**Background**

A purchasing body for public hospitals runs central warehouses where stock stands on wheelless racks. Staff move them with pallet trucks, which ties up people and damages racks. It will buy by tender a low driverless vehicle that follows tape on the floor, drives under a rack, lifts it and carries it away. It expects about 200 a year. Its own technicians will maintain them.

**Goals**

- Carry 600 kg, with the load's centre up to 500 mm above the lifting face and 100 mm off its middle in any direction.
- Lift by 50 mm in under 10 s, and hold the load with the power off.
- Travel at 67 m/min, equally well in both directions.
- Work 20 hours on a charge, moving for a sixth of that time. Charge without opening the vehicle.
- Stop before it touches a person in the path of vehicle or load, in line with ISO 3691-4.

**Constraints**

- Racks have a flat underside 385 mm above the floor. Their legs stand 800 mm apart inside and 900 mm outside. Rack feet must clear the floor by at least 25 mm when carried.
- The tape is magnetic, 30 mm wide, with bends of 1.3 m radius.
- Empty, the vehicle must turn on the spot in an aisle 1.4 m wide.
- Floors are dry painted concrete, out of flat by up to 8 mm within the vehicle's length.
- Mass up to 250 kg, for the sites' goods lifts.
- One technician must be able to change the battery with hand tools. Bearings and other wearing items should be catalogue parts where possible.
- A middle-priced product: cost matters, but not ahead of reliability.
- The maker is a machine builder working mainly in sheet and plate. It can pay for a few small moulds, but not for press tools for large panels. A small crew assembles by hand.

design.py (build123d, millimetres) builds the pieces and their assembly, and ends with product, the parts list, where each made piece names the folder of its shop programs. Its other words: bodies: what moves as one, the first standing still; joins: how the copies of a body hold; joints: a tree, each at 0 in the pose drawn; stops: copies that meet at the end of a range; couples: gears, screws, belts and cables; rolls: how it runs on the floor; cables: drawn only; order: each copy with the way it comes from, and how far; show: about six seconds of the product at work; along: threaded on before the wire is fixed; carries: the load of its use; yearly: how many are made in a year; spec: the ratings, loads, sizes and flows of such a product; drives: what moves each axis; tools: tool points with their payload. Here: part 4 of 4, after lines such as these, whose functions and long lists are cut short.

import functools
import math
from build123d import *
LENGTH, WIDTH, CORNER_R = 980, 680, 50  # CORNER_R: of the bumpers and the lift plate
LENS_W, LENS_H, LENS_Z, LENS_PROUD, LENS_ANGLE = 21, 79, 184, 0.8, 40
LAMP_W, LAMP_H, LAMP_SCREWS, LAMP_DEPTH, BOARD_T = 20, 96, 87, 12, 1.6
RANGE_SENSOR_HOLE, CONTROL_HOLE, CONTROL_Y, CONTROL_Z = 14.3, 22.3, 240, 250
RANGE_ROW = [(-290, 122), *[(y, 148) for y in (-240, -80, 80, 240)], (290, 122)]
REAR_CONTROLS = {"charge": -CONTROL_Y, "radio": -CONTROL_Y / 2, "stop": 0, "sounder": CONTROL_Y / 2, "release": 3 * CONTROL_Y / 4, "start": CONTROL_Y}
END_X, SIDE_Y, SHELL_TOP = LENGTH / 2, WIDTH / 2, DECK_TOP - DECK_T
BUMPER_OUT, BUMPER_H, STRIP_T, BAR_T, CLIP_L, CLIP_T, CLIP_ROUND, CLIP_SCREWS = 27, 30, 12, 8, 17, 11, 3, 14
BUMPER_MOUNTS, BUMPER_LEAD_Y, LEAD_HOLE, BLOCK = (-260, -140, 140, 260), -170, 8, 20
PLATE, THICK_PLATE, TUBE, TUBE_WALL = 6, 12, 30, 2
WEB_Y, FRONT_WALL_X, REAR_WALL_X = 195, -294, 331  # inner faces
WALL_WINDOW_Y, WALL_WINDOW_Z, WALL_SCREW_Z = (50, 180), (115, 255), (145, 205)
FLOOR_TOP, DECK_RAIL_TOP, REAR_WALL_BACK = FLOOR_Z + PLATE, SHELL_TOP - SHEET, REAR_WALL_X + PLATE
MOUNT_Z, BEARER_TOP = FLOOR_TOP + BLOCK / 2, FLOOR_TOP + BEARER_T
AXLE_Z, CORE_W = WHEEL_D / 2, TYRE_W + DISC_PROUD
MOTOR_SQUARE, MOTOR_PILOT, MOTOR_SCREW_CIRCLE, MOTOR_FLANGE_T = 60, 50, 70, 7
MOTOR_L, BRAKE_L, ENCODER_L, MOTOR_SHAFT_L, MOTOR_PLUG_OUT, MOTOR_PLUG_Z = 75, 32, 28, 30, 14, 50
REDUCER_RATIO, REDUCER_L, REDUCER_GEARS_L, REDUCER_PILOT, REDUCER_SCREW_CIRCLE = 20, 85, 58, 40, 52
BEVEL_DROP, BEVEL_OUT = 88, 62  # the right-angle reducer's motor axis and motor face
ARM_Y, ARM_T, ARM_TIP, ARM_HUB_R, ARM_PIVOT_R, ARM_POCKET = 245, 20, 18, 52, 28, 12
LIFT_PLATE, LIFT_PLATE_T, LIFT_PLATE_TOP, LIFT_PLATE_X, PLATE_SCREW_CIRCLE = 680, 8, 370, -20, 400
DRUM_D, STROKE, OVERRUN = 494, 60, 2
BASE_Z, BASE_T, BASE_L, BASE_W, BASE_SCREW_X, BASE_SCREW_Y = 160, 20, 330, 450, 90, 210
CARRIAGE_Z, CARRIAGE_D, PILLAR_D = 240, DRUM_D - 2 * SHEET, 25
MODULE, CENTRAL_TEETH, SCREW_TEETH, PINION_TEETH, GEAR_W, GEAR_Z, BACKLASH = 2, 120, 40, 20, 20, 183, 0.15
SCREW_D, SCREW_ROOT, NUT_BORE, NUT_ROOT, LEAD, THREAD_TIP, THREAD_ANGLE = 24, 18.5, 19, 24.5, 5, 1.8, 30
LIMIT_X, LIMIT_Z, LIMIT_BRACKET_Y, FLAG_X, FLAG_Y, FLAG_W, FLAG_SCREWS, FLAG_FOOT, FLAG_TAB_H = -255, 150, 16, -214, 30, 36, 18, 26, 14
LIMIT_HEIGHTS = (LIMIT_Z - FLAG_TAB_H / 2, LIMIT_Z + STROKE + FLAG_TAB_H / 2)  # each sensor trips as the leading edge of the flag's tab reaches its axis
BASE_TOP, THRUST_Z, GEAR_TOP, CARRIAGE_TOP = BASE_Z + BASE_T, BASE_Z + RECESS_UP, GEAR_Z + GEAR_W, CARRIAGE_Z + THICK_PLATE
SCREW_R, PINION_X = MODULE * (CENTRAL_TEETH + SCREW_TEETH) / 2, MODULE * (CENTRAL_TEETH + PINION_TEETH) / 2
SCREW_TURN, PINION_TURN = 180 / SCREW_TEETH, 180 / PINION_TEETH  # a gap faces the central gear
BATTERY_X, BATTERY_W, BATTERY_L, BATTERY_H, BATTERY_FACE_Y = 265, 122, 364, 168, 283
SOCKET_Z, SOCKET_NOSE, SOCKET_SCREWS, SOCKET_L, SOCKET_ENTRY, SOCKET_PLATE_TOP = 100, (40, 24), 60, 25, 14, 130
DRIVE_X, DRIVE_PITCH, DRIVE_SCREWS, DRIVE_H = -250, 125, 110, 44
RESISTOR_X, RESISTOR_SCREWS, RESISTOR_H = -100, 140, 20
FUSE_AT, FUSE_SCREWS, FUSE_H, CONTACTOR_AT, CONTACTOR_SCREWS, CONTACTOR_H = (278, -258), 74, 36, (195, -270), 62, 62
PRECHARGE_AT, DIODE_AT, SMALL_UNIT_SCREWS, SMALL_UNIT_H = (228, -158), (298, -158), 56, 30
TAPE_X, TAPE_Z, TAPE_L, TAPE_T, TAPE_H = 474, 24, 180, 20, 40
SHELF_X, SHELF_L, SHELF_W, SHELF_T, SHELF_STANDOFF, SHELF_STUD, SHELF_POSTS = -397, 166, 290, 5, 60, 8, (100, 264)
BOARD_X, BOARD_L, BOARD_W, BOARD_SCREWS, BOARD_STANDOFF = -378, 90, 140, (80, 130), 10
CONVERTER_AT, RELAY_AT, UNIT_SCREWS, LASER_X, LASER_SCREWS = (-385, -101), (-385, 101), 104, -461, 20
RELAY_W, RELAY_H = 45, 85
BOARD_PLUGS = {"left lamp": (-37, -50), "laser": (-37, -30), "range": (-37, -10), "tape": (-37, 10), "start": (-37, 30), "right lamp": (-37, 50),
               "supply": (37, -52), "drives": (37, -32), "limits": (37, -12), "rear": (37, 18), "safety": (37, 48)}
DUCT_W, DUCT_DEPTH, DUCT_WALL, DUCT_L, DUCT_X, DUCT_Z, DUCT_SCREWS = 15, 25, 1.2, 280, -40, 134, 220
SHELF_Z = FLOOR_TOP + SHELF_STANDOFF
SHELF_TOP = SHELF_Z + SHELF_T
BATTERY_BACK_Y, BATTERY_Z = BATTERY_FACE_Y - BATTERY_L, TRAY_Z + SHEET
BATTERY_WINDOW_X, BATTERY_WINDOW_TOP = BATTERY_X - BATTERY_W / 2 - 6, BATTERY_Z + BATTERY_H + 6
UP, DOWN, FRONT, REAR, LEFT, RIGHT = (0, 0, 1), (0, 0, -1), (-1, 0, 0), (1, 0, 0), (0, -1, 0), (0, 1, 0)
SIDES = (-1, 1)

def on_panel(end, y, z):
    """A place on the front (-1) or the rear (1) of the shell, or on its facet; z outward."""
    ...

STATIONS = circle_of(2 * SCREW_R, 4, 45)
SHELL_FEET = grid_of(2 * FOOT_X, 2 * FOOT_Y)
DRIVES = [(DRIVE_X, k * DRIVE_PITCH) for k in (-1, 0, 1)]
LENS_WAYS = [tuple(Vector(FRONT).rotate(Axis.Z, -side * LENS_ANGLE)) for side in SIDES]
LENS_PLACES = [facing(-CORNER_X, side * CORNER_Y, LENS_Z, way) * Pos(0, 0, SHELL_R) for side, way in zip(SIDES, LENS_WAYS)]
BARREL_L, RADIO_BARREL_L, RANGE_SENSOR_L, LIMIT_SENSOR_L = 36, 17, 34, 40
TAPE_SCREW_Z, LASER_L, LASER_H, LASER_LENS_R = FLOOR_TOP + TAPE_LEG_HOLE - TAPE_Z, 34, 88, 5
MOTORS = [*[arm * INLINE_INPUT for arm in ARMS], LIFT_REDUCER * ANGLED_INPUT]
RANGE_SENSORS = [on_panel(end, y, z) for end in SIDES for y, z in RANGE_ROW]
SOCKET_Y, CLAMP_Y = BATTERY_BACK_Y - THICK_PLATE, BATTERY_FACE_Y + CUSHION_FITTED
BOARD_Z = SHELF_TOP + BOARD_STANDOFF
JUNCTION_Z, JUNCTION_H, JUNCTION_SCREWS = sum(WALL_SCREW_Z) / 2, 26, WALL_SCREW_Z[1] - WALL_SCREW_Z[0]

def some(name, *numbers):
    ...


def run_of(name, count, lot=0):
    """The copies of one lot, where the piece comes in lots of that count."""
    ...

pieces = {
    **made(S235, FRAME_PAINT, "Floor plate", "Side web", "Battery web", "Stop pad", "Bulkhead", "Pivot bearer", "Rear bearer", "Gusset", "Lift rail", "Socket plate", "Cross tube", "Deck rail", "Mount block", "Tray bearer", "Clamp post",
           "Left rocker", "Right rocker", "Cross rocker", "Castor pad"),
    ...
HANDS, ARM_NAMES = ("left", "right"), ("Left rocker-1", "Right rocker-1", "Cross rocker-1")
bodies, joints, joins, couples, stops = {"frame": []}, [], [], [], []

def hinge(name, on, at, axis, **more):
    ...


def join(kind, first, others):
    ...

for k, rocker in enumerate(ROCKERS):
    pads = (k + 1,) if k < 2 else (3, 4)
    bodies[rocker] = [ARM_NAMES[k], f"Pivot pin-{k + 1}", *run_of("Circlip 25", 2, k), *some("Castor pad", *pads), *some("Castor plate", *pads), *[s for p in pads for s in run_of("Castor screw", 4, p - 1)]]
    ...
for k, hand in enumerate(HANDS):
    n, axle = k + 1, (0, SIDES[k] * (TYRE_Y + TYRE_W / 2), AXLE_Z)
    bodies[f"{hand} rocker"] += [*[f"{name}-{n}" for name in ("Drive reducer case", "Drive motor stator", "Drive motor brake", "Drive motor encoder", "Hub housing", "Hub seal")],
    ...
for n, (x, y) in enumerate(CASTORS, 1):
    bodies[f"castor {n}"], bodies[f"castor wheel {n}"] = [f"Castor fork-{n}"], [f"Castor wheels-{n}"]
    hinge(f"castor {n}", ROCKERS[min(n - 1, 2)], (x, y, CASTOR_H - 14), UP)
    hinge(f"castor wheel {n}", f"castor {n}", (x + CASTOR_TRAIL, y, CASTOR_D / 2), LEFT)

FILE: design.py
bodies["lift"] = ["Carriage-1", "Drum-1", "Lift plate-1", "Limit flag-1", *run_of("Guide bush", 4), *run_of("Lift nut", 4), *run_of("Nut screw", 16), *run_of("Pillar", 6), *run_of("Pillar screw", 6),
                  *run_of("Plate screw", 6), *run_of("Flag screw", 2)]
bodies["central gear"] = ["Central gear-1", *run_of("Gear bearing outer", 2)]
bodies["pinion"] = ["Pinion-1", "Lift reducer output-1", "Pinion washer-1", *some("Pinion screw", 1)]
bodies["lift rotor"] = ["Lift motor rotor-1", "Lift reducer input-1"]
joints.append({"name": "lift", "type": "slide", "on": "frame", "moves": "lift", "at": [0, 0, CARRIAGE_Z], "axis": list(UP), "range": [0, STROKE]})
hinge("central gear", "frame", (0, 0, GEAR_Z + GEAR_W / 2), UP)
hinge("pinion", "frame", (PINION_X, 0, GEAR_Z), UP)
hinge("lift rotor", "frame", MOTORS[2].position, RIGHT)
for n, (x, y) in enumerate(STATIONS, 1):
    bodies[f"screw {n}"] = [f"{name}-{n}" for name in ("Lift screw", "Screw gear", "Gear key", "Thrust bearing washer", "Screw bearing inner", "Circlip 20")]
    hinge(f"screw {n}", "frame", (x, y, BASE_Z), UP)
    couples.append({"follows": f"screw {n}", "drive": "lift", "ratio": -360 / LEAD, "between": [f"Lift screw-{n}", f"Lift nut-{n}"]} if n == 1 else
                   {"follows": f"screw {n}", "drive": "central gear", "ratio": -CENTRAL_TEETH / SCREW_TEETH, "between": [f"Screw gear-{n}", "Central gear-1"]})
    join("press", f"Screw housing-{n}", [f"Screw bearing outer-{n}"])
    join("press", f"Lift screw-{n}", [f"Gear key-{n}", f"Thrust bearing washer-{n}", f"Screw bearing inner-{n}"])
couples += [{"follows": "central gear", "drive": "screw 1", "ratio": -SCREW_TEETH / CENTRAL_TEETH, "between": ["Central gear-1", "Screw gear-1"]},
            {"follows": "pinion", "drive": "central gear", "ratio": -CENTRAL_TEETH / PINION_TEETH, "between": ["Pinion-1", "Central gear-1"]},
            {"follows": "lift rotor", "drive": "pinion", "ratio": REDUCER_RATIO, "between": ["Lift reducer input-1", "Lift reducer output-1"], "unit": True}]
join("press", "Central gear-1", run_of("Gear bearing outer", 2))
join("press", "Carriage-1", run_of("Guide bush", 4))
join("weld", "Carriage-1", ["Drum-1"])  # stitch welds, upside down on a table, on spacers of the pillars' length
joins += [[f"Pivot seat-{n}", f"Pivot bush-{n}", "press"] for n in range(1, 7)]

# The frame is MIG welded; flanges, feet and hatch frame are spot welded to the shell, the arch liners TIG welded.
WEBS = ("Side web-1", "Battery web-1")
join("weld", "Floor plate-1", ["Pivot bearer-1", "Rear bearer-1", "Socket plate-1", "Clamp post-1", *WEBS, *run_of("Bulkhead", 2), *run_of("Gusset", 2), *run_of("Mount block", 8), *run_of("Tray bearer", 2)])
join("weld", "Bulkhead-2", ["Socket plate-1", *run_of("Gusset", 2)])
join("weld", "Rear bearer-1", ["Bulkhead-2", *run_of("Gusset", 2)])
join("weld", "Pivot bearer-1", WEBS)
join("weld", "Cross tube-2", run_of("Gusset", 2))
join("press", "Pivot bearer-1", run_of("Seat dowel", 4))
join("press", "Rear bearer-1", some("Seat dowel", 5, 6))
join("weld", "Battery tray-1", run_of("Tray bearer", 2))
join("weld", "Deck rail-2", ["Clamp post-1"])
for n in (1, 2):
    join("weld", WEBS[n - 1], [*run_of("Bulkhead", 2), *run_of("Cross tube", 2), f"Lift rail-{n}", f"Stop pad-{n}"])
    join("weld", f"Cross tube-{n}", [f"Bulkhead-{n}", *run_of("Deck rail", 2)])
    join("press", f"Lift rail-{n}", [f"Dowel-{n}"])
    join("press", f"Shell flange-{n}", run_of("Clinch nut", 4, n - 1))
    join("glue", f"Bumper rail-{n}", [f"Bumper strip-{n}"])
    join("press", f"Bumper rail-{n}", [f"Grommet-{n}"])
join("weld", "Shell-1", ["Hatch frame-1", *run_of("Arch liner", 2), *run_of("Shell flange", 2), *run_of("End flange", 2), *run_of("Shell foot", 4)])
join("press", "Hatch frame-1", run_of("Hatch lock nut", 4))
join("glue", "Shell-1", [*run_of("Window", 2), *run_of("Corner lens", 2)])
join("glue", "Battery clamp-1", ["Battery cushion-1"])
join("glue", "Deck-1", ["Wiper-1"])


# Order of assembly

def put(names, way=UP, travel=60, **more):
    return {"put": [names] if isinstance(names, str) else names, "from": list(way), "travel": travel, **more}


def group(name, way, travel, steps):
    """Built aside, then brought in."""
    return [{"group": name, "steps": steps}, put(f"@{name}", way, travel)]


def first(*names):
    return {"put": list(names)}


def back(way):
    return tuple(-v for v in way)


def pivot_steps(k, out):
    """The pin is pressed into the arm, and a bushed seat goes on from each side."""
    steps = [put(f"Pivot pin-{k + 1}", out, 80)]
    for n, way in ((2 * k + 1, back(out)), (2 * k + 2, out)):
        steps += [*group(f"seat {n}", way, 50, [first(f"Pivot seat-{n}"), put(f"Pivot bush-{n}", back(way), 30)]), put(f"Circlip 25-{n}", way, 20)]
    return steps


def side_rocker_steps(k):
    n, out = k + 1, (0, SIDES[k], 0)
    hub = [first(f"Hub housing-{n}"), put([f"Hub bearing cup-{2 * k + 1}", f"Hub bearing cone-{2 * k + 1}"], out, 50), put(f"Hub seal-{n}", out, 20), put(f"Hub shaft-{n}", out, 90),
           put([f"Hub bearing cup-{2 * n}", f"Hub bearing cone-{2 * n}"], back(out), 50), put(f"Bearing nut-{n}", back(out), 20), put(f"Hub cap-{n}", out, 20)]
    return [first(ARM_NAMES[k]), put(f"Castor pad-{n}", DOWN), *pivot_steps(k, out),
            put([f"Drive reducer {part}-{n}" for part in ("case", "output", "input")], back(out)), put(run_of("Reducer screw", 4, k), out, 40),
            *group(f"hub {n}", out, 60, hub), put(run_of("Hub screw", 6, k), out, 80),
            put([f"Drive motor {part}-{n}" for part in ("stator", "rotor", "brake", "encoder")], back(out)), put(run_of("Motor screw", 4, k), back(out), 150)]


def bumper_steps(k):
    return [first(f"Bumper rail-{k + 1}"), put(f"Grommet-{k + 1}", (-SIDES[k], 0, 0), 20), *[step for n, way in ((2 * k + 1, (0, -SIDES[k], 0)), (2 * k + 2, (0, SIDES[k], 0))) for step in (put(f"Bumper clip-{n}", way, 20), put(run_of("Clip screw", 2, n - 1), back(way), 25))]]


frame_steps = [
    first("Floor plate-1"), put(["Pivot bearer-1", "Rear bearer-1"]), put(run_of("Tray bearer", 2)), put(run_of("Mount block", 8)),
    *[step for n, web in enumerate(WEBS, 1) for step in group(f"web {n}", UP, 300, [first(web), put(f"Stop pad-{n}", DOWN, 20)])],
    put("Socket plate-1", UP, 110), put("Battery tray-1", RIGHT, 430), put(run_of("Bulkhead", 2), UP, 300), put(run_of("Gusset", 2), UP, 300), put(run_of("Lift rail", 2), UP, 200),
    put("Clamp post-1", UP, 300), put(run_of("Cross tube", 2)), put(run_of("Deck rail", 2)),
    put(run_of("Dowel", 2), UP, 160), put(run_of("Rubber stop", 2), UP, 20), put(some("Rubber stop", 3, 4, 5, 6), DOWN, 20),
    put("Cable duct-1", LEFT, 150), put("Cable duct-2", LEFT, 60), put(run_of("Duct screw", 2), LEFT, 150), put(run_of("Duct screw", 2, 1), LEFT, 60)]

lift_steps = [
    first("Lift base-1"), put([*run_of("Guide post", 4), "Gear axle-1"], UP, 30), put(run_of("Post washer", 5), DOWN, 20), put(run_of("Post screw", 5), DOWN, 30),
    put(run_of("Screw housing", 4), DOWN), put(run_of("Housing screw", 16), DOWN, 30),
    put([f"Lift reducer {part}-1" for part in ("case", "output", "input")], DOWN), put(run_of("Reducer screw", 4, 2), UP, 30),
    *group("central gear", UP, 150, [first("Central gear-1"), *[put([f"Gear bearing outer-{n}", f"Gear bearing inner-{n}"], DOWN, 30) for n in (2, 1)]]), put("Circlip 25-7", UP, 20),
    put("Pinion-1"), put("Pinion washer-1", UP, 20), put(some("Pinion screw", 1), UP, 20),
    *[put(run_of(f"Thrust bearing {part}", 4), UP, 50) for part in ("seat", "balls")],
    *[step for n, (x, y) in enumerate(STATIONS, 1) for step in (
        *group(f"screw {n}", UP, 150, [first(f"Lift screw-{n}"), put(f"Gear key-{n}", tuple(Vector(1, 0, 0).rotate(Axis.Z, SCREW_TURN)), 20), put(f"Screw gear-{n}", DOWN, 70),
                                       put(f"Thrust bearing washer-{n}", DOWN, 60), put(f"Lift nut-{n}", UP, 105, lead=LEAD, at=[x, y, CARRIAGE_Z])]),
        put([f"Screw bearing outer-{n}", f"Screw bearing inner-{n}"], DOWN, 25), put(f"Circlip 20-{n}", DOWN, 15))],
    *group("limit sensors", UP, 100, [first("Limit bracket-1"), put(run_of("Limit sensor nut", 2), LEFT, 20), put(run_of("Limit sensor", 2), LEFT, 60), put(some("Limit sensor nut", 3, 4), RIGHT, 25)]),
    put(run_of("Limit screw", 2), UP, 50),
    *group("carriage", UP, 190, [first("Carriage-1"), put("Drum-1", UP, 20), put(run_of("Guide bush", 4), DOWN, 30), put(run_of("Pillar", 6), UP, 125), put(run_of("Pillar screw", 6), DOWN, 30),
                                 put("Limit flag-1", DOWN, 20), put(run_of("Flag screw", 2), DOWN, 20)]),
    put(some("Post washer", 6, 7, 8, 9), UP, 70), put(some("Post screw", 6, 7, 8, 9), UP, 80),
    put([f"Lift motor {part}-1" for part in ("stator", "rotor", "encoder")], LEFT), put(run_of("Motor screw", 4, 2), LEFT, 120)]

tray_steps = [
    first("Electronics tray-1"), put(run_of("Board standoff", 4), UP, 20), put("Controller board-1", UP, 20), put(run_of("Board screw", 4), UP, 20),
    put(["Converter-1", "Safety relay-1", "Laser sensor-1"], UP, 30), put(run_of("Module screw", 4), UP, 100), put(some("Sensor screw", 5, 6), DOWN, 20)]

shell_steps = [
    first("Shell-1"), put("Arch liner-1", RIGHT), put("Arch liner-2", LEFT), *group("hatch frame", LEFT, 60, [first("Hatch frame-1"), put(run_of("Hatch lock nut", 4), LEFT, 20)]),
    *[put(f"Shell foot-{n}", LEFT if y > 0 else RIGHT, 40) for n, (x, y) in enumerate(SHELL_FEET, 1)],
    *[step for k in (0, 1) for step in group(f"flange {k + 1}", UP, 60, [first(f"Shell flange-{k + 1}"), put(run_of("Clinch nut", 4, k), DOWN, 30)])],
    put(run_of("End flange", 2)), put("Window-1", REAR, 20), put("Window-2", FRONT, 20),
    *[step for k, way in enumerate(LENS_WAYS) for step in group(f"lamp {k + 1}", back(way), 40, [first(f"Corner lens-{k + 1}"), put(f"Lamp board-{k + 1}", back(way), 20), put(run_of("Lamp screw", 2, k), back(way), 20)])],
    *[step for n, place in enumerate(RANGE_SENSORS, 1) for step in (put(f"Range sensor-{n}", tuple(Plane(place).z_dir)), put(f"Range sensor nut-{n}", back(Plane(place).z_dir), 40))],
    put(["Start button body-1", "Start button cap-1"], FRONT), put(["Selector body-1", "Selector handle-1"], FRONT), put(run_of("Panel nut", 2), REAR, 45),
    put(["Start button body-2", "Start button cap-2"], REAR), put(["Selector body-2", "Selector handle-2"], REAR), put(["Emergency stop body-1", "Emergency stop button-1"], REAR), put(["Charge socket-1", "Sounder-1", "Radio-1"], REAR),
    put(some("Panel nut", 3, 4, 5, 6, 7, 8), FRONT, 45)]

order = [
    *frame_steps,
    *[step for k, hand in enumerate(HANDS) for step in group(f"{hand} rocker", (0, SIDES[k], 0), 340, side_rocker_steps(k))],

    *group("cross rocker", REAR, 160, [first("Cross rocker-1"), put(some("Castor pad", 3, 4), DOWN), *pivot_steps(2, REAR)]), put(run_of("Seat dowel", 6), DOWN, 40), put(run_of("Seat screw", 12), DOWN, 40),
    *[put([f"Castor {part}-{n}" for part in ("plate", "fork", "wheels")], DOWN, 110) for n in range(1, 5)], put(run_of("Castor screw", 16), UP, 40),
    *[step for k in (0, 1) for step in (*group(f"wheel {k + 1}", (0, SIDES[k], 0), 80, [first(f"Wheel core-{k + 1}"), put(f"Tyre-{k + 1}", (0, SIDES[k], 0), 70)]), put(run_of("Wheel screw", 6, k), (0, SIDES[k], 0), 30))],
    put("Battery socket-1", LEFT, 40), put(["Socket screw, thread lock-1", "Socket screw, thread lock-2"], LEFT, 30),
    {"put": run_of("Servo drive", 3), "path": [[0, 0, 100], [20, 0, 0], [0, 0, 190]]}, put(["Brake resistor-1", "Precharge unit-1", "Charge diode-1"], UP, 290), put(["Fuse block-1", "Contactor-1"], LEFT, 130),
    put(run_of("Power screw", 12), UP, 290), put(run_of("Power screw", 4, 3), UP, 70), put("Junction box-1", REAR), put(run_of("Bulkhead screw", 2), REAR, 40),
    *[step for k, end in enumerate(SIDES) for step in group(f"tape sensor {k + 1}", UP, 60, [first(f"Tape sensor-{k + 1}"), put(run_of("Tape bracket", 2, k), (-end, 0, 0), 20), put(run_of("Sensor screw", 2, k), (-end, 0, 0), 40)])],
    put(run_of("Bracket screw", 4), UP, 40), put(run_of("Tray standoff", 6), UP, 30), *group("electronics", UP, 230, tray_steps),
    *group("rear laser", UP, 230, [first("Laser shelf-1"), put("Laser sensor-2", UP, 30), put(some("Sensor screw", 7, 8), DOWN, 20)]), put(run_of("Tray screw", 6), UP, 100),
    *group("lift", UP, 300, lift_steps), put(run_of("Base screw", 6), UP, 40),
    # The carriage now rests on the posts' shoulders. Each nut is turned up by hand until its flange bears, and bolted through the slots:
    # all four then share the load, however threads, keys and teeth lie to each other. Then the limit sensors are set
    put(run_of("Nut screw", 16), UP, 150),
    *[step for k, end in enumerate(SIDES) for step in (put(run_of("Bumper spacer", 4, k), (end, 0, 0), 20), *group(f"bumper {k + 1}", (end, 0, 0), 70, bumper_steps(k)),
                                                       put(run_of("Bumper screw", 4, k), (end, 0, 0), 35), put(f"Bumper strip-{k + 1}", (end, 0, 0), 60))],
    put(run_of("Foot mount", 4), UP, 20), *group("shell", UP, 360, shell_steps), put(run_of("Foot washer", 4), UP, 20), put(run_of("Foot screw", 4), UP, 300),
    # The shell's leads are plugged in from above. While the deck is off, the robot is hoisted by slings round its cross tubes
    *group("deck", UP, 70, [first("Deck-1"), put("Wiper-1", DOWN, 20)]), put(run_of("Deck screw", 8), UP, 30),
    put("Battery-1", RIGHT, 430), *group("clamp", RIGHT, 60, [first("Battery clamp-1"), put("Battery cushion-1", LEFT, 20)]), put(run_of("Clamp screw", 2), RIGHT, 70), put("Hatch-1", RIGHT, 20), put(run_of("Hatch screw", 4), RIGHT, 20),
    put("Lift plate-1", UP, 30), put(run_of("Plate screw", 6), UP, 30)]


# Cables
# They are tied to the frame every 150 mm and end in keyed plugs; ties and plugs are left out

def cable(diameter, finish, *corners):
    """Straight runs on the frame; each corner is turned at 3.5 diameters."""
    points = [Vector(corner) for corner in corners]
    ways = [(b - a).normalized() for a, b in zip(points, points[1:])]
    through = [(points[0], ways[0])]
    for corner, before, after in zip(points[1:], ways, ways[1:]):
        reach = 3.5 * diameter * math.tan(math.radians(before.get_angle(after)) / 2)
        through += [(corner - before * reach, before), (corner + after * reach, after)]
    return {"d": diameter, "finish": finish, "through": [["frame", list(at), list(way)] for at, way in [*through, (points[-1], ways[-1])]]}


def hop(diameter, finish, start, end, z):
    """Up from one terminal, across at that height, and down to the other."""
    return cable(diameter, finish, start, (*start[:2], z), (*end[:2], z), end)


def to_rocker(diameter, finish, rocker, start, end):
    """From a servo drive to a motor's plug, in a bow that takes up the rocking."""
    crown = (Vector(start) + Vector(end)) / 2 + Vector(0, 0, 22)
    return {"d": diameter, "finish": finish, "through": [["frame", list(start), list(REAR)], ["frame", list(crown), list((Vector(end) - Vector(start)).normalized())], [rocker, list(end), list(REAR)]]}


def plug(name, z=BOARD_Z + BOARD_T, dy=0):
    return BOARD_X + BOARD_PLUGS[name][0], BOARD_PLUGS[name][1] + dy, z


def to_board(diameter, finish, name, z, *corners, dy=0):
    return cable(diameter, finish, *corners, plug(name, z, dy), plug(name, dy=dy))


def range_tail(end, sensor, dy, *runs):
    """Points on the way straight back from a range sensor's plug."""
    return [tuple((on_panel(end, *sensor) * Pos(end * dy, 3, -RANGE_SENSOR_L - run)).position) for run in runs]


def range_riser(end, side, z):
    """Up from the sensor at that end of its row."""
    plug_at, corner = range_tail(end, RANGE_ROW[0 if side < 0 else -1], 3 * side, 0, 28)
    return plug_at, corner, (*corner[:2], z)


def range_chain(end):
    """From each range sensor to the next."""
    return [cable(4, SIGNAL, *range_tail(end, one, 3, 0, 15), *range_tail(end, other, -3, 15, 0)) for one, other in zip(RANGE_ROW, RANGE_ROW[1:])]


def port(row, column):
    return REAR_WALL_BACK + JUNCTION_H, 10 * column - 15, JUNCTION_Z + 11 * row


def to_junction(row, column, *corners, diameter=4):
    x, y, z = port(row, column)
    return cable(diameter, SIGNAL, *corners, (x + 25, y, z), (x, y, z))


PLUS, MINUS, MOTOR_LEAD, SIGNAL, ENCODER_LEAD, SAFETY = "red rubber", "black rubber", "orange rubber", "grey rubber", "green rubber", "yellow rubber"
FUSE_X, FUSE_Y, FUSE_TOP = *FUSE_AT, FLOOR_TOP + FUSE_H
CONTACTOR_X, CONTACTOR_Y, CONTACTOR_TOP = *CONTACTOR_AT, FLOOR_TOP + CONTACTOR_H
DRIVE_TOP, DRIVE_POWER_X, DRIVE_SIGNAL_X, DRIVE_SIDE = FLOOR_TOP + DRIVE_H, DRIVE_X - 18, DRIVE_X + 20, (DRIVE_X + 30, FLOOR_TOP + DRIVE_H - 5)
MOTOR_PLUG_X, MOTOR_PLUG_Y, ENCODER_PLUG_Y = -MOTOR_SQUARE / 2 - MOTOR_PLUG_OUT, ARM_Y - REDUCER_L - MOTOR_PLUG_Z, ARM_Y - REDUCER_L - MOTOR_L - BRAKE_L - ENCODER_L / 2
PANEL_TAIL, STRIP_BACK = END_X - BARREL_L, END_X + BUMPER_OUT - STRIP_T
POWER_LANE, POWER_Z, CONTROL_LANE_Z, TRUNK_Y, OVER_BATTERY = -WEB_Y - PLATE - 14, DUCT_Z - 3, DUCT_Z + 3, 162.5, BATTERY_Z + BATTERY_H + 16
CROSSING_Z = WALL_WINDOW_Z[0] + 9
RELAY_X, RELAY_Y, CONVERTER_X, CONVERTER_Y, CONVERTER_TOP = *RELAY_AT, *CONVERTER_AT, SHELF_TOP + 45
RELAY_TOP, SMALL_UNIT_TOP, SOCKET_BACK, LASER_BACK, LASER_PLUG_Z = SHELF_TOP + RELAY_H, FLOOR_TOP + SMALL_UNIT_H, SOCKET_Y - SOCKET_L, LASER_X + LASER_L / 2, SHELF_TOP + 75


def trunk_lane(k):
    """From the junction box's top, round the gussets, over the battery and forward through the right web's duct."""
    x, y, z, drop = REAR_WALL_BACK + JUNCTION_H / 2 + 3, TRUNK_Y + 9.5 * k, OVER_BATTERY + 10 * k, BATTERY_WINDOW_X - 16
    in_duct = [(DUCT_X + end * (DUCT_L / 2 + 10), y + 14, DUCT_Z) for end in (1, -1)]
    return (x, 2 - 14 * k, JUNCTION_Z + 23), (x, 2 - 14 * k, z), (x + 32, 50, z), (x + 32, y, z), (drop, y, z), (drop, y, DUCT_Z), *in_duct, (FRONT_WALL_X + 30, y, LIMIT_Z)


# Rails
#   51.2 V, 60 A  battery (24 Ah, BMS) -> socket -> fuse block
#   56 V, 10 A    charge socket -> 10 A fuse -> blocking diode -> fuse block's bar, 1.5 mm2: the socket's pins are dead without a charger
#   51.2 V, 50 A  fuse block -> two-pole contactor -> three servo drives (11 A each, 33 A peak), 10 mm2; brake resistor on the middle drive's chopper
#   51.2 V, 1.6 A precharge unit, across both poles of the contactor: 33 ohm fill the drives' 3 mF for 0.6 s before the contactor closes
#   51.2 V, 5 A   fuse block -> converter, 1 mm2; the plus core is looped from the converter's plug through the front selector (main switch)
#   24 V, 3 A     converter (5 A) -> controller board's resettable fuse -> sensors, lamps, sounder, radio and the drives' logic; 1.2 A in all
#   24 V, 1 A     converter -> safety relay -> coils of contactor and precharge unit, the drives' enable, and their brake outputs -> wheel brakes
#   24 V, 0.6 A   converter -> rear selector (brake release) -> wheel brakes, by spare cores of the safety leads, past board, relay and drives
#   3.3 V, 0.2 A  made on the controller board
# Loads and inputs
#   Wheel motors and their brakes: left and right drive, 4 x 2.5 + 2 x 0.5 mm2. Lift motor: middle drive, 4 x 2.5 mm2. Each encoder: its motor's drive.
#   Drives, tape sensors and the battery's BMS: the board's CAN. Lasers and range sensors: its first RS485. Radio: its second.
#   Limit sensors, one contact of each start button and the relay's state: its 24 V inputs. Lamp boards: its lamp outputs.
#   All at the rear, and the BMS, go by the junction box and two trunks, one to the board and one to the safety relay.
#   There is no fan. All cables but the 10 mm2 ones have several cores.
# Safety chain, in which the board has no part
#   Inputs: the OSSD pairs of both laser scanners and both rows of range sensors, both strips, stop button, brake release, the charge socket's contact,
#   the contactor's mirror contact, and each wheel drive's encoder output. From these two the relay takes speed and direction, and selects the fields.
#   Only the leading end is watched, both ends in a turn on the spot. A field is 780 wide from 240 ahead of the bumper; nearer than that the range
#   sensors watch the corners beside the scanner's fan. The motors brake at 0.6 m/s2 (19 N m a wheel) after 0.15 s of delay:
#       speed, m/s    0.05 (docking)     0.3     0.7     1.12
#       stop, m       0.01               0.12    0.51    1.21
#       field, m      the strip's 0.012  0.3     0.7     1.4
#   The warning field slows the robot through these steps. Something in a field drops the drives' quick-stop input only: the contactor stays closed,
#   the robot may back away, and it goes on by itself 2 s after the field is clear. A strip, the stop button, an interlock or overspeed also opens
#   the contactor and closes the brakes, which only hold, after 2.1 s; the second contact of a start button resets that.
#   With the brake release on, the drives stay off and about 160 N push the loaded robot.
cables = [
    *[lead for k, pole in zip(SIDES, (PLUS, MINUS)) for lead in (
        cable(6, pole, (BATTERY_X - 3 + 8 * k, SOCKET_BACK, SOCKET_Z), (FUSE_X - 16 + 8 * k, FUSE_Y + 14, SOCKET_Z), (FUSE_X - 16 + 8 * k, FUSE_Y + 14, FUSE_TOP)),
        hop(6, pole, (FUSE_X - 16, FUSE_Y - 12 + 8 * k, FUSE_TOP), (CONTACTOR_X + 13, CONTACTOR_Y + 8 * k, CONTACTOR_TOP), POWER_Z),
        cable(6, pole, (CONTACTOR_X - 13, CONTACTOR_Y + 8 * k, CONTACTOR_TOP), (CONTACTOR_X - 13, CONTACTOR_Y + 8 * k, POWER_Z), (130 + 4 * k, POWER_LANE + 4.5 * k, POWER_Z),
              (DRIVE_POWER_X + 6 * k, POWER_LANE + 4.5 * k, POWER_Z), (DRIVE_POWER_X + 6 * k, -DRIVE_PITCH - 35, POWER_Z), (DRIVE_POWER_X + 6 * k, -DRIVE_PITCH - 35, DRIVE_TOP)),
        *[hop(6, pole, (DRIVE_POWER_X + 6 * k, y + 35, DRIVE_TOP), (DRIVE_POWER_X + 6 * k, y + DRIVE_PITCH - 35, DRIVE_TOP), DRIVE_TOP + 23) for _, y in DRIVES[:2]])],
    cable(5, MINUS, (PANEL_TAIL, -CONTROL_Y, CONTROL_Z), (PANEL_TAIL - 45, -CONTROL_Y, CONTROL_Z), (FUSE_X + 20, FUSE_Y - 14, CONTROL_Z - 30), (FUSE_X + 20, FUSE_Y - 14, FUSE_TOP)),
    hop(4, MINUS, (DIODE_AT[0] + 8, DIODE_AT[1] - 10, SMALL_UNIT_TOP), (FUSE_X + 28, FUSE_Y + 2, FUSE_TOP), SOCKET_Z),
    *[hop(4, MINUS, (PRECHARGE_AT[0] + 6 * k, PRECHARGE_AT[1] - 14, SMALL_UNIT_TOP), (CONTACTOR_X + 19 * k, CONTACTOR_Y + 13, CONTACTOR_TOP), CONTACTOR_TOP + 18) for k in SIDES],
    hop(4, MINUS, (RESISTOR_X, 24, FLOOR_TOP + RESISTOR_H), (DRIVE_SIGNAL_X, 24, DRIVE_TOP), DRIVE_TOP + 20),
    cable(5, MINUS, (FUSE_X + 20, FUSE_Y + 18, FUSE_TOP), (FUSE_X + 20, FUSE_Y + 18, CONTROL_LANE_Z), (230, POWER_LANE - 4.5, CONTROL_LANE_Z), (DRIVE_X - 2, POWER_LANE - 4.5, CONTROL_LANE_Z),
          (DRIVE_X - 2, CONVERTER_Y - 10, CONTROL_LANE_Z), (CONVERTER_X + 46, CONVERTER_Y - 10, CONTROL_LANE_Z)),
    cable(5, MINUS, (-PANEL_TAIL, -CONTROL_Y, CONTROL_Z), (30 - PANEL_TAIL, -CONTROL_Y, CONTROL_Z), (CONVERTER_X, CONVERTER_Y, CONTROL_Z - 50), (CONVERTER_X, CONVERTER_Y, CONVERTER_TOP)),
    hop(4, MINUS, (CONVERTER_X + 30, CONVERTER_Y, CONVERTER_TOP), plug("supply"), CONVERTER_TOP + 25),
    hop(4, MINUS, (CONVERTER_X + 14, CONVERTER_Y, CONVERTER_TOP), (RELAY_X + 14, RELAY_Y, RELAY_TOP), RELAY_TOP + 25),

    *[lead for side, hand in zip(SIDES, HANDS) for lead in (
        to_rocker(8, MOTOR_LEAD, f"{hand} rocker", (DRIVE_SIDE[0], side * DRIVE_PITCH, DRIVE_SIDE[1]), (MOTOR_PLUG_X, side * MOTOR_PLUG_Y, AXLE_Z)),
        to_rocker(5, ENCODER_LEAD, f"{hand} rocker", (DRIVE_SIDE[0], side * (DRIVE_PITCH - 35), DRIVE_SIDE[1]), (MOTOR_PLUG_X, side * ENCODER_PLUG_Y, AXLE_Z)))],
    *[cable(d, finish, (PINION_X + MOTOR_PLUG_X, -BEVEL_OUT - reach, THRUST_Z - BEVEL_DROP), (x, -BEVEL_OUT - reach, THRUST_Z - BEVEL_DROP), (x, y, THRUST_Z - BEVEL_DROP), (DRIVE_SIDE[0], y, DRIVE_SIDE[1]))
      for d, finish, reach, x, y in ((8, MOTOR_LEAD, MOTOR_PLUG_Z, 65, 8), (5, ENCODER_LEAD, MOTOR_L + ENCODER_L / 2, 48, -8))],

    to_board(4, SIGNAL, "drives", CROSSING_Z, (DRIVE_SIGNAL_X, -DRIVE_PITCH, DRIVE_TOP), (DRIVE_SIGNAL_X, -DRIVE_PITCH, CROSSING_Z), (FRONT_WALL_X - 10, -WALL_WINDOW_Y[0] - 12, CROSSING_Z)),
    *[hop(4, SIGNAL, (DRIVE_SIGNAL_X, y + 37, DRIVE_TOP), (DRIVE_SIGNAL_X, y + DRIVE_PITCH - 37, DRIVE_TOP), DRIVE_TOP + 20) for _, y in DRIVES[:2]],
    *[to_board(4, SIGNAL, "limits", z, (LIMIT_X, FLAG_Y - 2 - LIMIT_SENSOR_L, z), (LIMIT_X, -WALL_WINDOW_Y[0] - 8, z), (FRONT_WALL_X - 20, -WALL_WINDOW_Y[0] - 8, z), dy=dy) for z, dy in zip(LIMIT_HEIGHTS, (-3, 3))],
    *[to_board(4, SIGNAL, f"{hand} lamp", LENS_Z + 10, *[(lens * Pos(0, 0, -LAMP_DEPTH - BOARD_T - z)).position for z in (0, 22)], (-450, side * 200, LENS_Z + 10)) for side, hand, lens in zip(SIDES, HANDS, LENS_PLACES)],
    to_board(4, SIGNAL, "laser", LASER_PLUG_Z, (LASER_BACK, 0, LASER_PLUG_Z), (LASER_BACK + 12, 0, LASER_PLUG_Z)),
    to_board(4, SIGNAL, "range", LENS_Z + 26, *range_riser(-1, -1, LENS_Z + 26)),
    *range_chain(-1),
    to_board(4, SIGNAL, "tape", POWER_Z + 4, (-TAPE_X, 70, TAPE_Z + TAPE_H), (-TAPE_X, 70, SHELF_Z - 10), (-TAPE_X, SHELF_W / 2 + 12, SHELF_Z - 10), (-TAPE_X, SHELF_W / 2 + 12, POWER_Z + 4), (-438, 125, POWER_Z + 4), (-438, 35, POWER_Z + 4)),
    to_board(4, SIGNAL, "start", CONTROL_Z - 20, (-PANEL_TAIL, CONTROL_Y, CONTROL_Z), (25 - PANEL_TAIL, CONTROL_Y, CONTROL_Z)),

    to_board(8, SIGNAL, "rear", LIMIT_Z, *trunk_lane(0), (FRONT_WALL_X - 28, TRUNK_Y, LIMIT_Z), (FRONT_WALL_X - 28, 70, LIMIT_Z)),
    *[to_junction(*at, (END_X - RADIO_BARREL_L if name == "radio" else PANEL_TAIL, REAR_CONTROLS[name] + 5, CONTROL_Z + 5), (PANEL_TAIL - 25, REAR_CONTROLS[name] + 5, CONTROL_Z + 5))
      for name, at in (("charge", (0, 1)), ("radio", (1, 0)), ("stop", (1, 1)), ("sounder", (1, 2)), ("release", (1, 3)), ("start", (0, 3)))],
    to_junction(0, 2, (-LASER_BACK, 0, LASER_PLUG_Z), diameter=6),
    to_junction(-1, 0, *range_riser(1, -1, LENS_Z + 16), (428, -150, LENS_Z + 16), (410, -60, JUNCTION_Z - 11)),
    *range_chain(1),
    to_junction(0, 0, (BATTERY_X + 15, SOCKET_BACK, SOCKET_Z), (BATTERY_X + 15, SOCKET_BACK - 20, SOCKET_Z), (BATTERY_X + 15, SOCKET_BACK - 20, JUNCTION_Z + 5), (400, -100, JUNCTION_Z + 5)),
    to_junction(-1, 1, (STRIP_BACK, BUMPER_LEAD_Y, MOUNT_Z), (TAPE_X, BUMPER_LEAD_Y, MOUNT_Z), (TAPE_X, BUMPER_LEAD_Y, JUNCTION_Z), (420, -20, JUNCTION_Z - 11)),
    to_junction(-1, 3, (TAPE_X, 40, TAPE_Z + TAPE_H), (TAPE_X, 40, JUNCTION_Z), (420, 40, JUNCTION_Z - 11)),

    cable(8, SAFETY, *trunk_lane(1), (RELAY_X + 25, TRUNK_Y + 9.5, LIMIT_Z), (RELAY_X + 25, RELAY_Y + RELAY_W / 2, LIMIT_Z)),
    cable(4, SAFETY, (-STRIP_BACK, -BUMPER_LEAD_Y, MOUNT_Z), (-TAPE_X, -BUMPER_LEAD_Y, MOUNT_Z), (-TAPE_X, -BUMPER_LEAD_Y, 165), (RELAY_X - 25, 150, 165), (RELAY_X - 25, RELAY_Y + RELAY_W / 2, 165)),
    cable(6, SAFETY, (LASER_BACK, 8, LASER_PLUG_Z), (RELAY_X - 36, 8, LASER_PLUG_Z), (RELAY_X - 36, RELAY_Y - RELAY_W / 2, LASER_PLUG_Z)),
    cable(4, SAFETY, *range_riser(-1, 1, LENS_Z + 26), (RELAY_X - 30, RELAY_Y, LENS_Z + 26), (RELAY_X - 30, RELAY_Y, RELAY_TOP)),
    *[cable(5, SAFETY, (DRIVE_SIGNAL_X, y, DRIVE_TOP), (DRIVE_SIGNAL_X, y, CROSSING_Z), *way, (RELAY_X + 46, way[-1][1], CROSSING_Z))
      for y, way in ((20 - DRIVE_PITCH, [(DRIVE_SIGNAL_X, RELAY_Y - 14, CROSSING_Z)]), (DRIVE_PITCH - 12, [(FRONT_WALL_X, RELAY_Y + 14, CROSSING_Z)]))],
    cable(4, SAFETY, (-PANEL_TAIL, CONTROL_Y + 5, CONTROL_Z + 5), (RELAY_X - 15, CONTROL_Y + 5, CONTROL_Z + 5), (RELAY_X - 15, RELAY_Y, CONTROL_Z + 5), (RELAY_X - 15, RELAY_Y, RELAY_TOP)),
    to_board(4, SAFETY, "safety", CONTROL_LANE_Z, (RELAY_X + 20, RELAY_Y - RELAY_W / 2, CONTROL_LANE_Z), (RELAY_X + 20, RELAY_Y - 40, CONTROL_LANE_Z)),
    cable(4, SAFETY, (RELAY_X + 46, RELAY_Y, 165), (FRONT_WALL_X + 20, RELAY_Y, 165), (DRIVE_SIGNAL_X, DRIVE_PITCH, 165), (DRIVE_SIGNAL_X, DRIVE_PITCH, DRIVE_TOP)),
    cable(4, SAFETY, (RELAY_X + 46, RELAY_Y, CONTROL_LANE_Z), (DRIVE_X + 38, RELAY_Y, CONTROL_LANE_Z), (DRIVE_X + 38, POWER_LANE + 4.5, CONTROL_LANE_Z), (CONTACTOR_X, POWER_LANE + 4.5, CONTROL_LANE_Z),
          (CONTACTOR_X, POWER_LANE + 4.5, 70), (CONTACTOR_X, CONTACTOR_Y + 24, 70)),
]
product = {
    "name": "Tape-guided lifting AGV, 600 kg",
    "yearly": 200,
    "pieces": pieces, "bodies": bodies, "joins": joins, "joints": joints, "stops": stops, "couples": couples, "order": order,
    "cables": cables,
    # Wheels: 1.27 N m x 20 x 0.94, peak held to the reducer's 44; they speed up and brake at 0.6 m/s2, and take curves at 0.5 m/s2 across.
    # Lift: 40:1 on a 5 mm lead would give 19 kN; its drive's current is limited to 9 kN, and 12 kN for a moment, which stops,
    # circlips and bearings bear.
    "drives": [*[{"joint": f"{hand} wheel", "by": [f"Drive motor stator-{n}", f"Drive motor rotor-{n}"], "rated": 23, "peak": 44, "speed": 800, "brake": True} for n, hand in enumerate(HANDS, 1)],
               {"joint": "lift", "by": ["Lift motor stator-1", "Lift motor rotor-1"], "rated": 9000, "peak": 12000, "speed": 6.25}],
    "tools": [{"on": "Lift plate-1", "at": [0, 0, LIFT_PLATE_TOP], "payload_kg": 600}],
    "rolls": {"along": list(FRONT), "wheels": [*[[f"{hand} wheel", f"Tyre-{n}"] for n, hand in enumerate(HANDS, 1)], *[[f"castor wheel {n}", f"Castor wheels-{n}"] for n in range(1, 5)]]},
    "carries": [{"on": ["Lift plate-1"], "newtons": 5900}],
    "show": [{"move": {"roll": 500}, "seconds": 1.5}, {"move": {"lift": STROKE}, "seconds": 1.5}, {"move": {"roll": 1000}, "seconds": 1.5},
             {"light": True, "seconds": 0.5}, {"move": {"lift": 0}, "seconds": 1.5}],
    "spec": {"size": [LENGTH + 2 * BUMPER_OUT, WIDTH, None], "grams": 190000, "volts": 51.2, "watts": 60, "run_hours": 20},
}
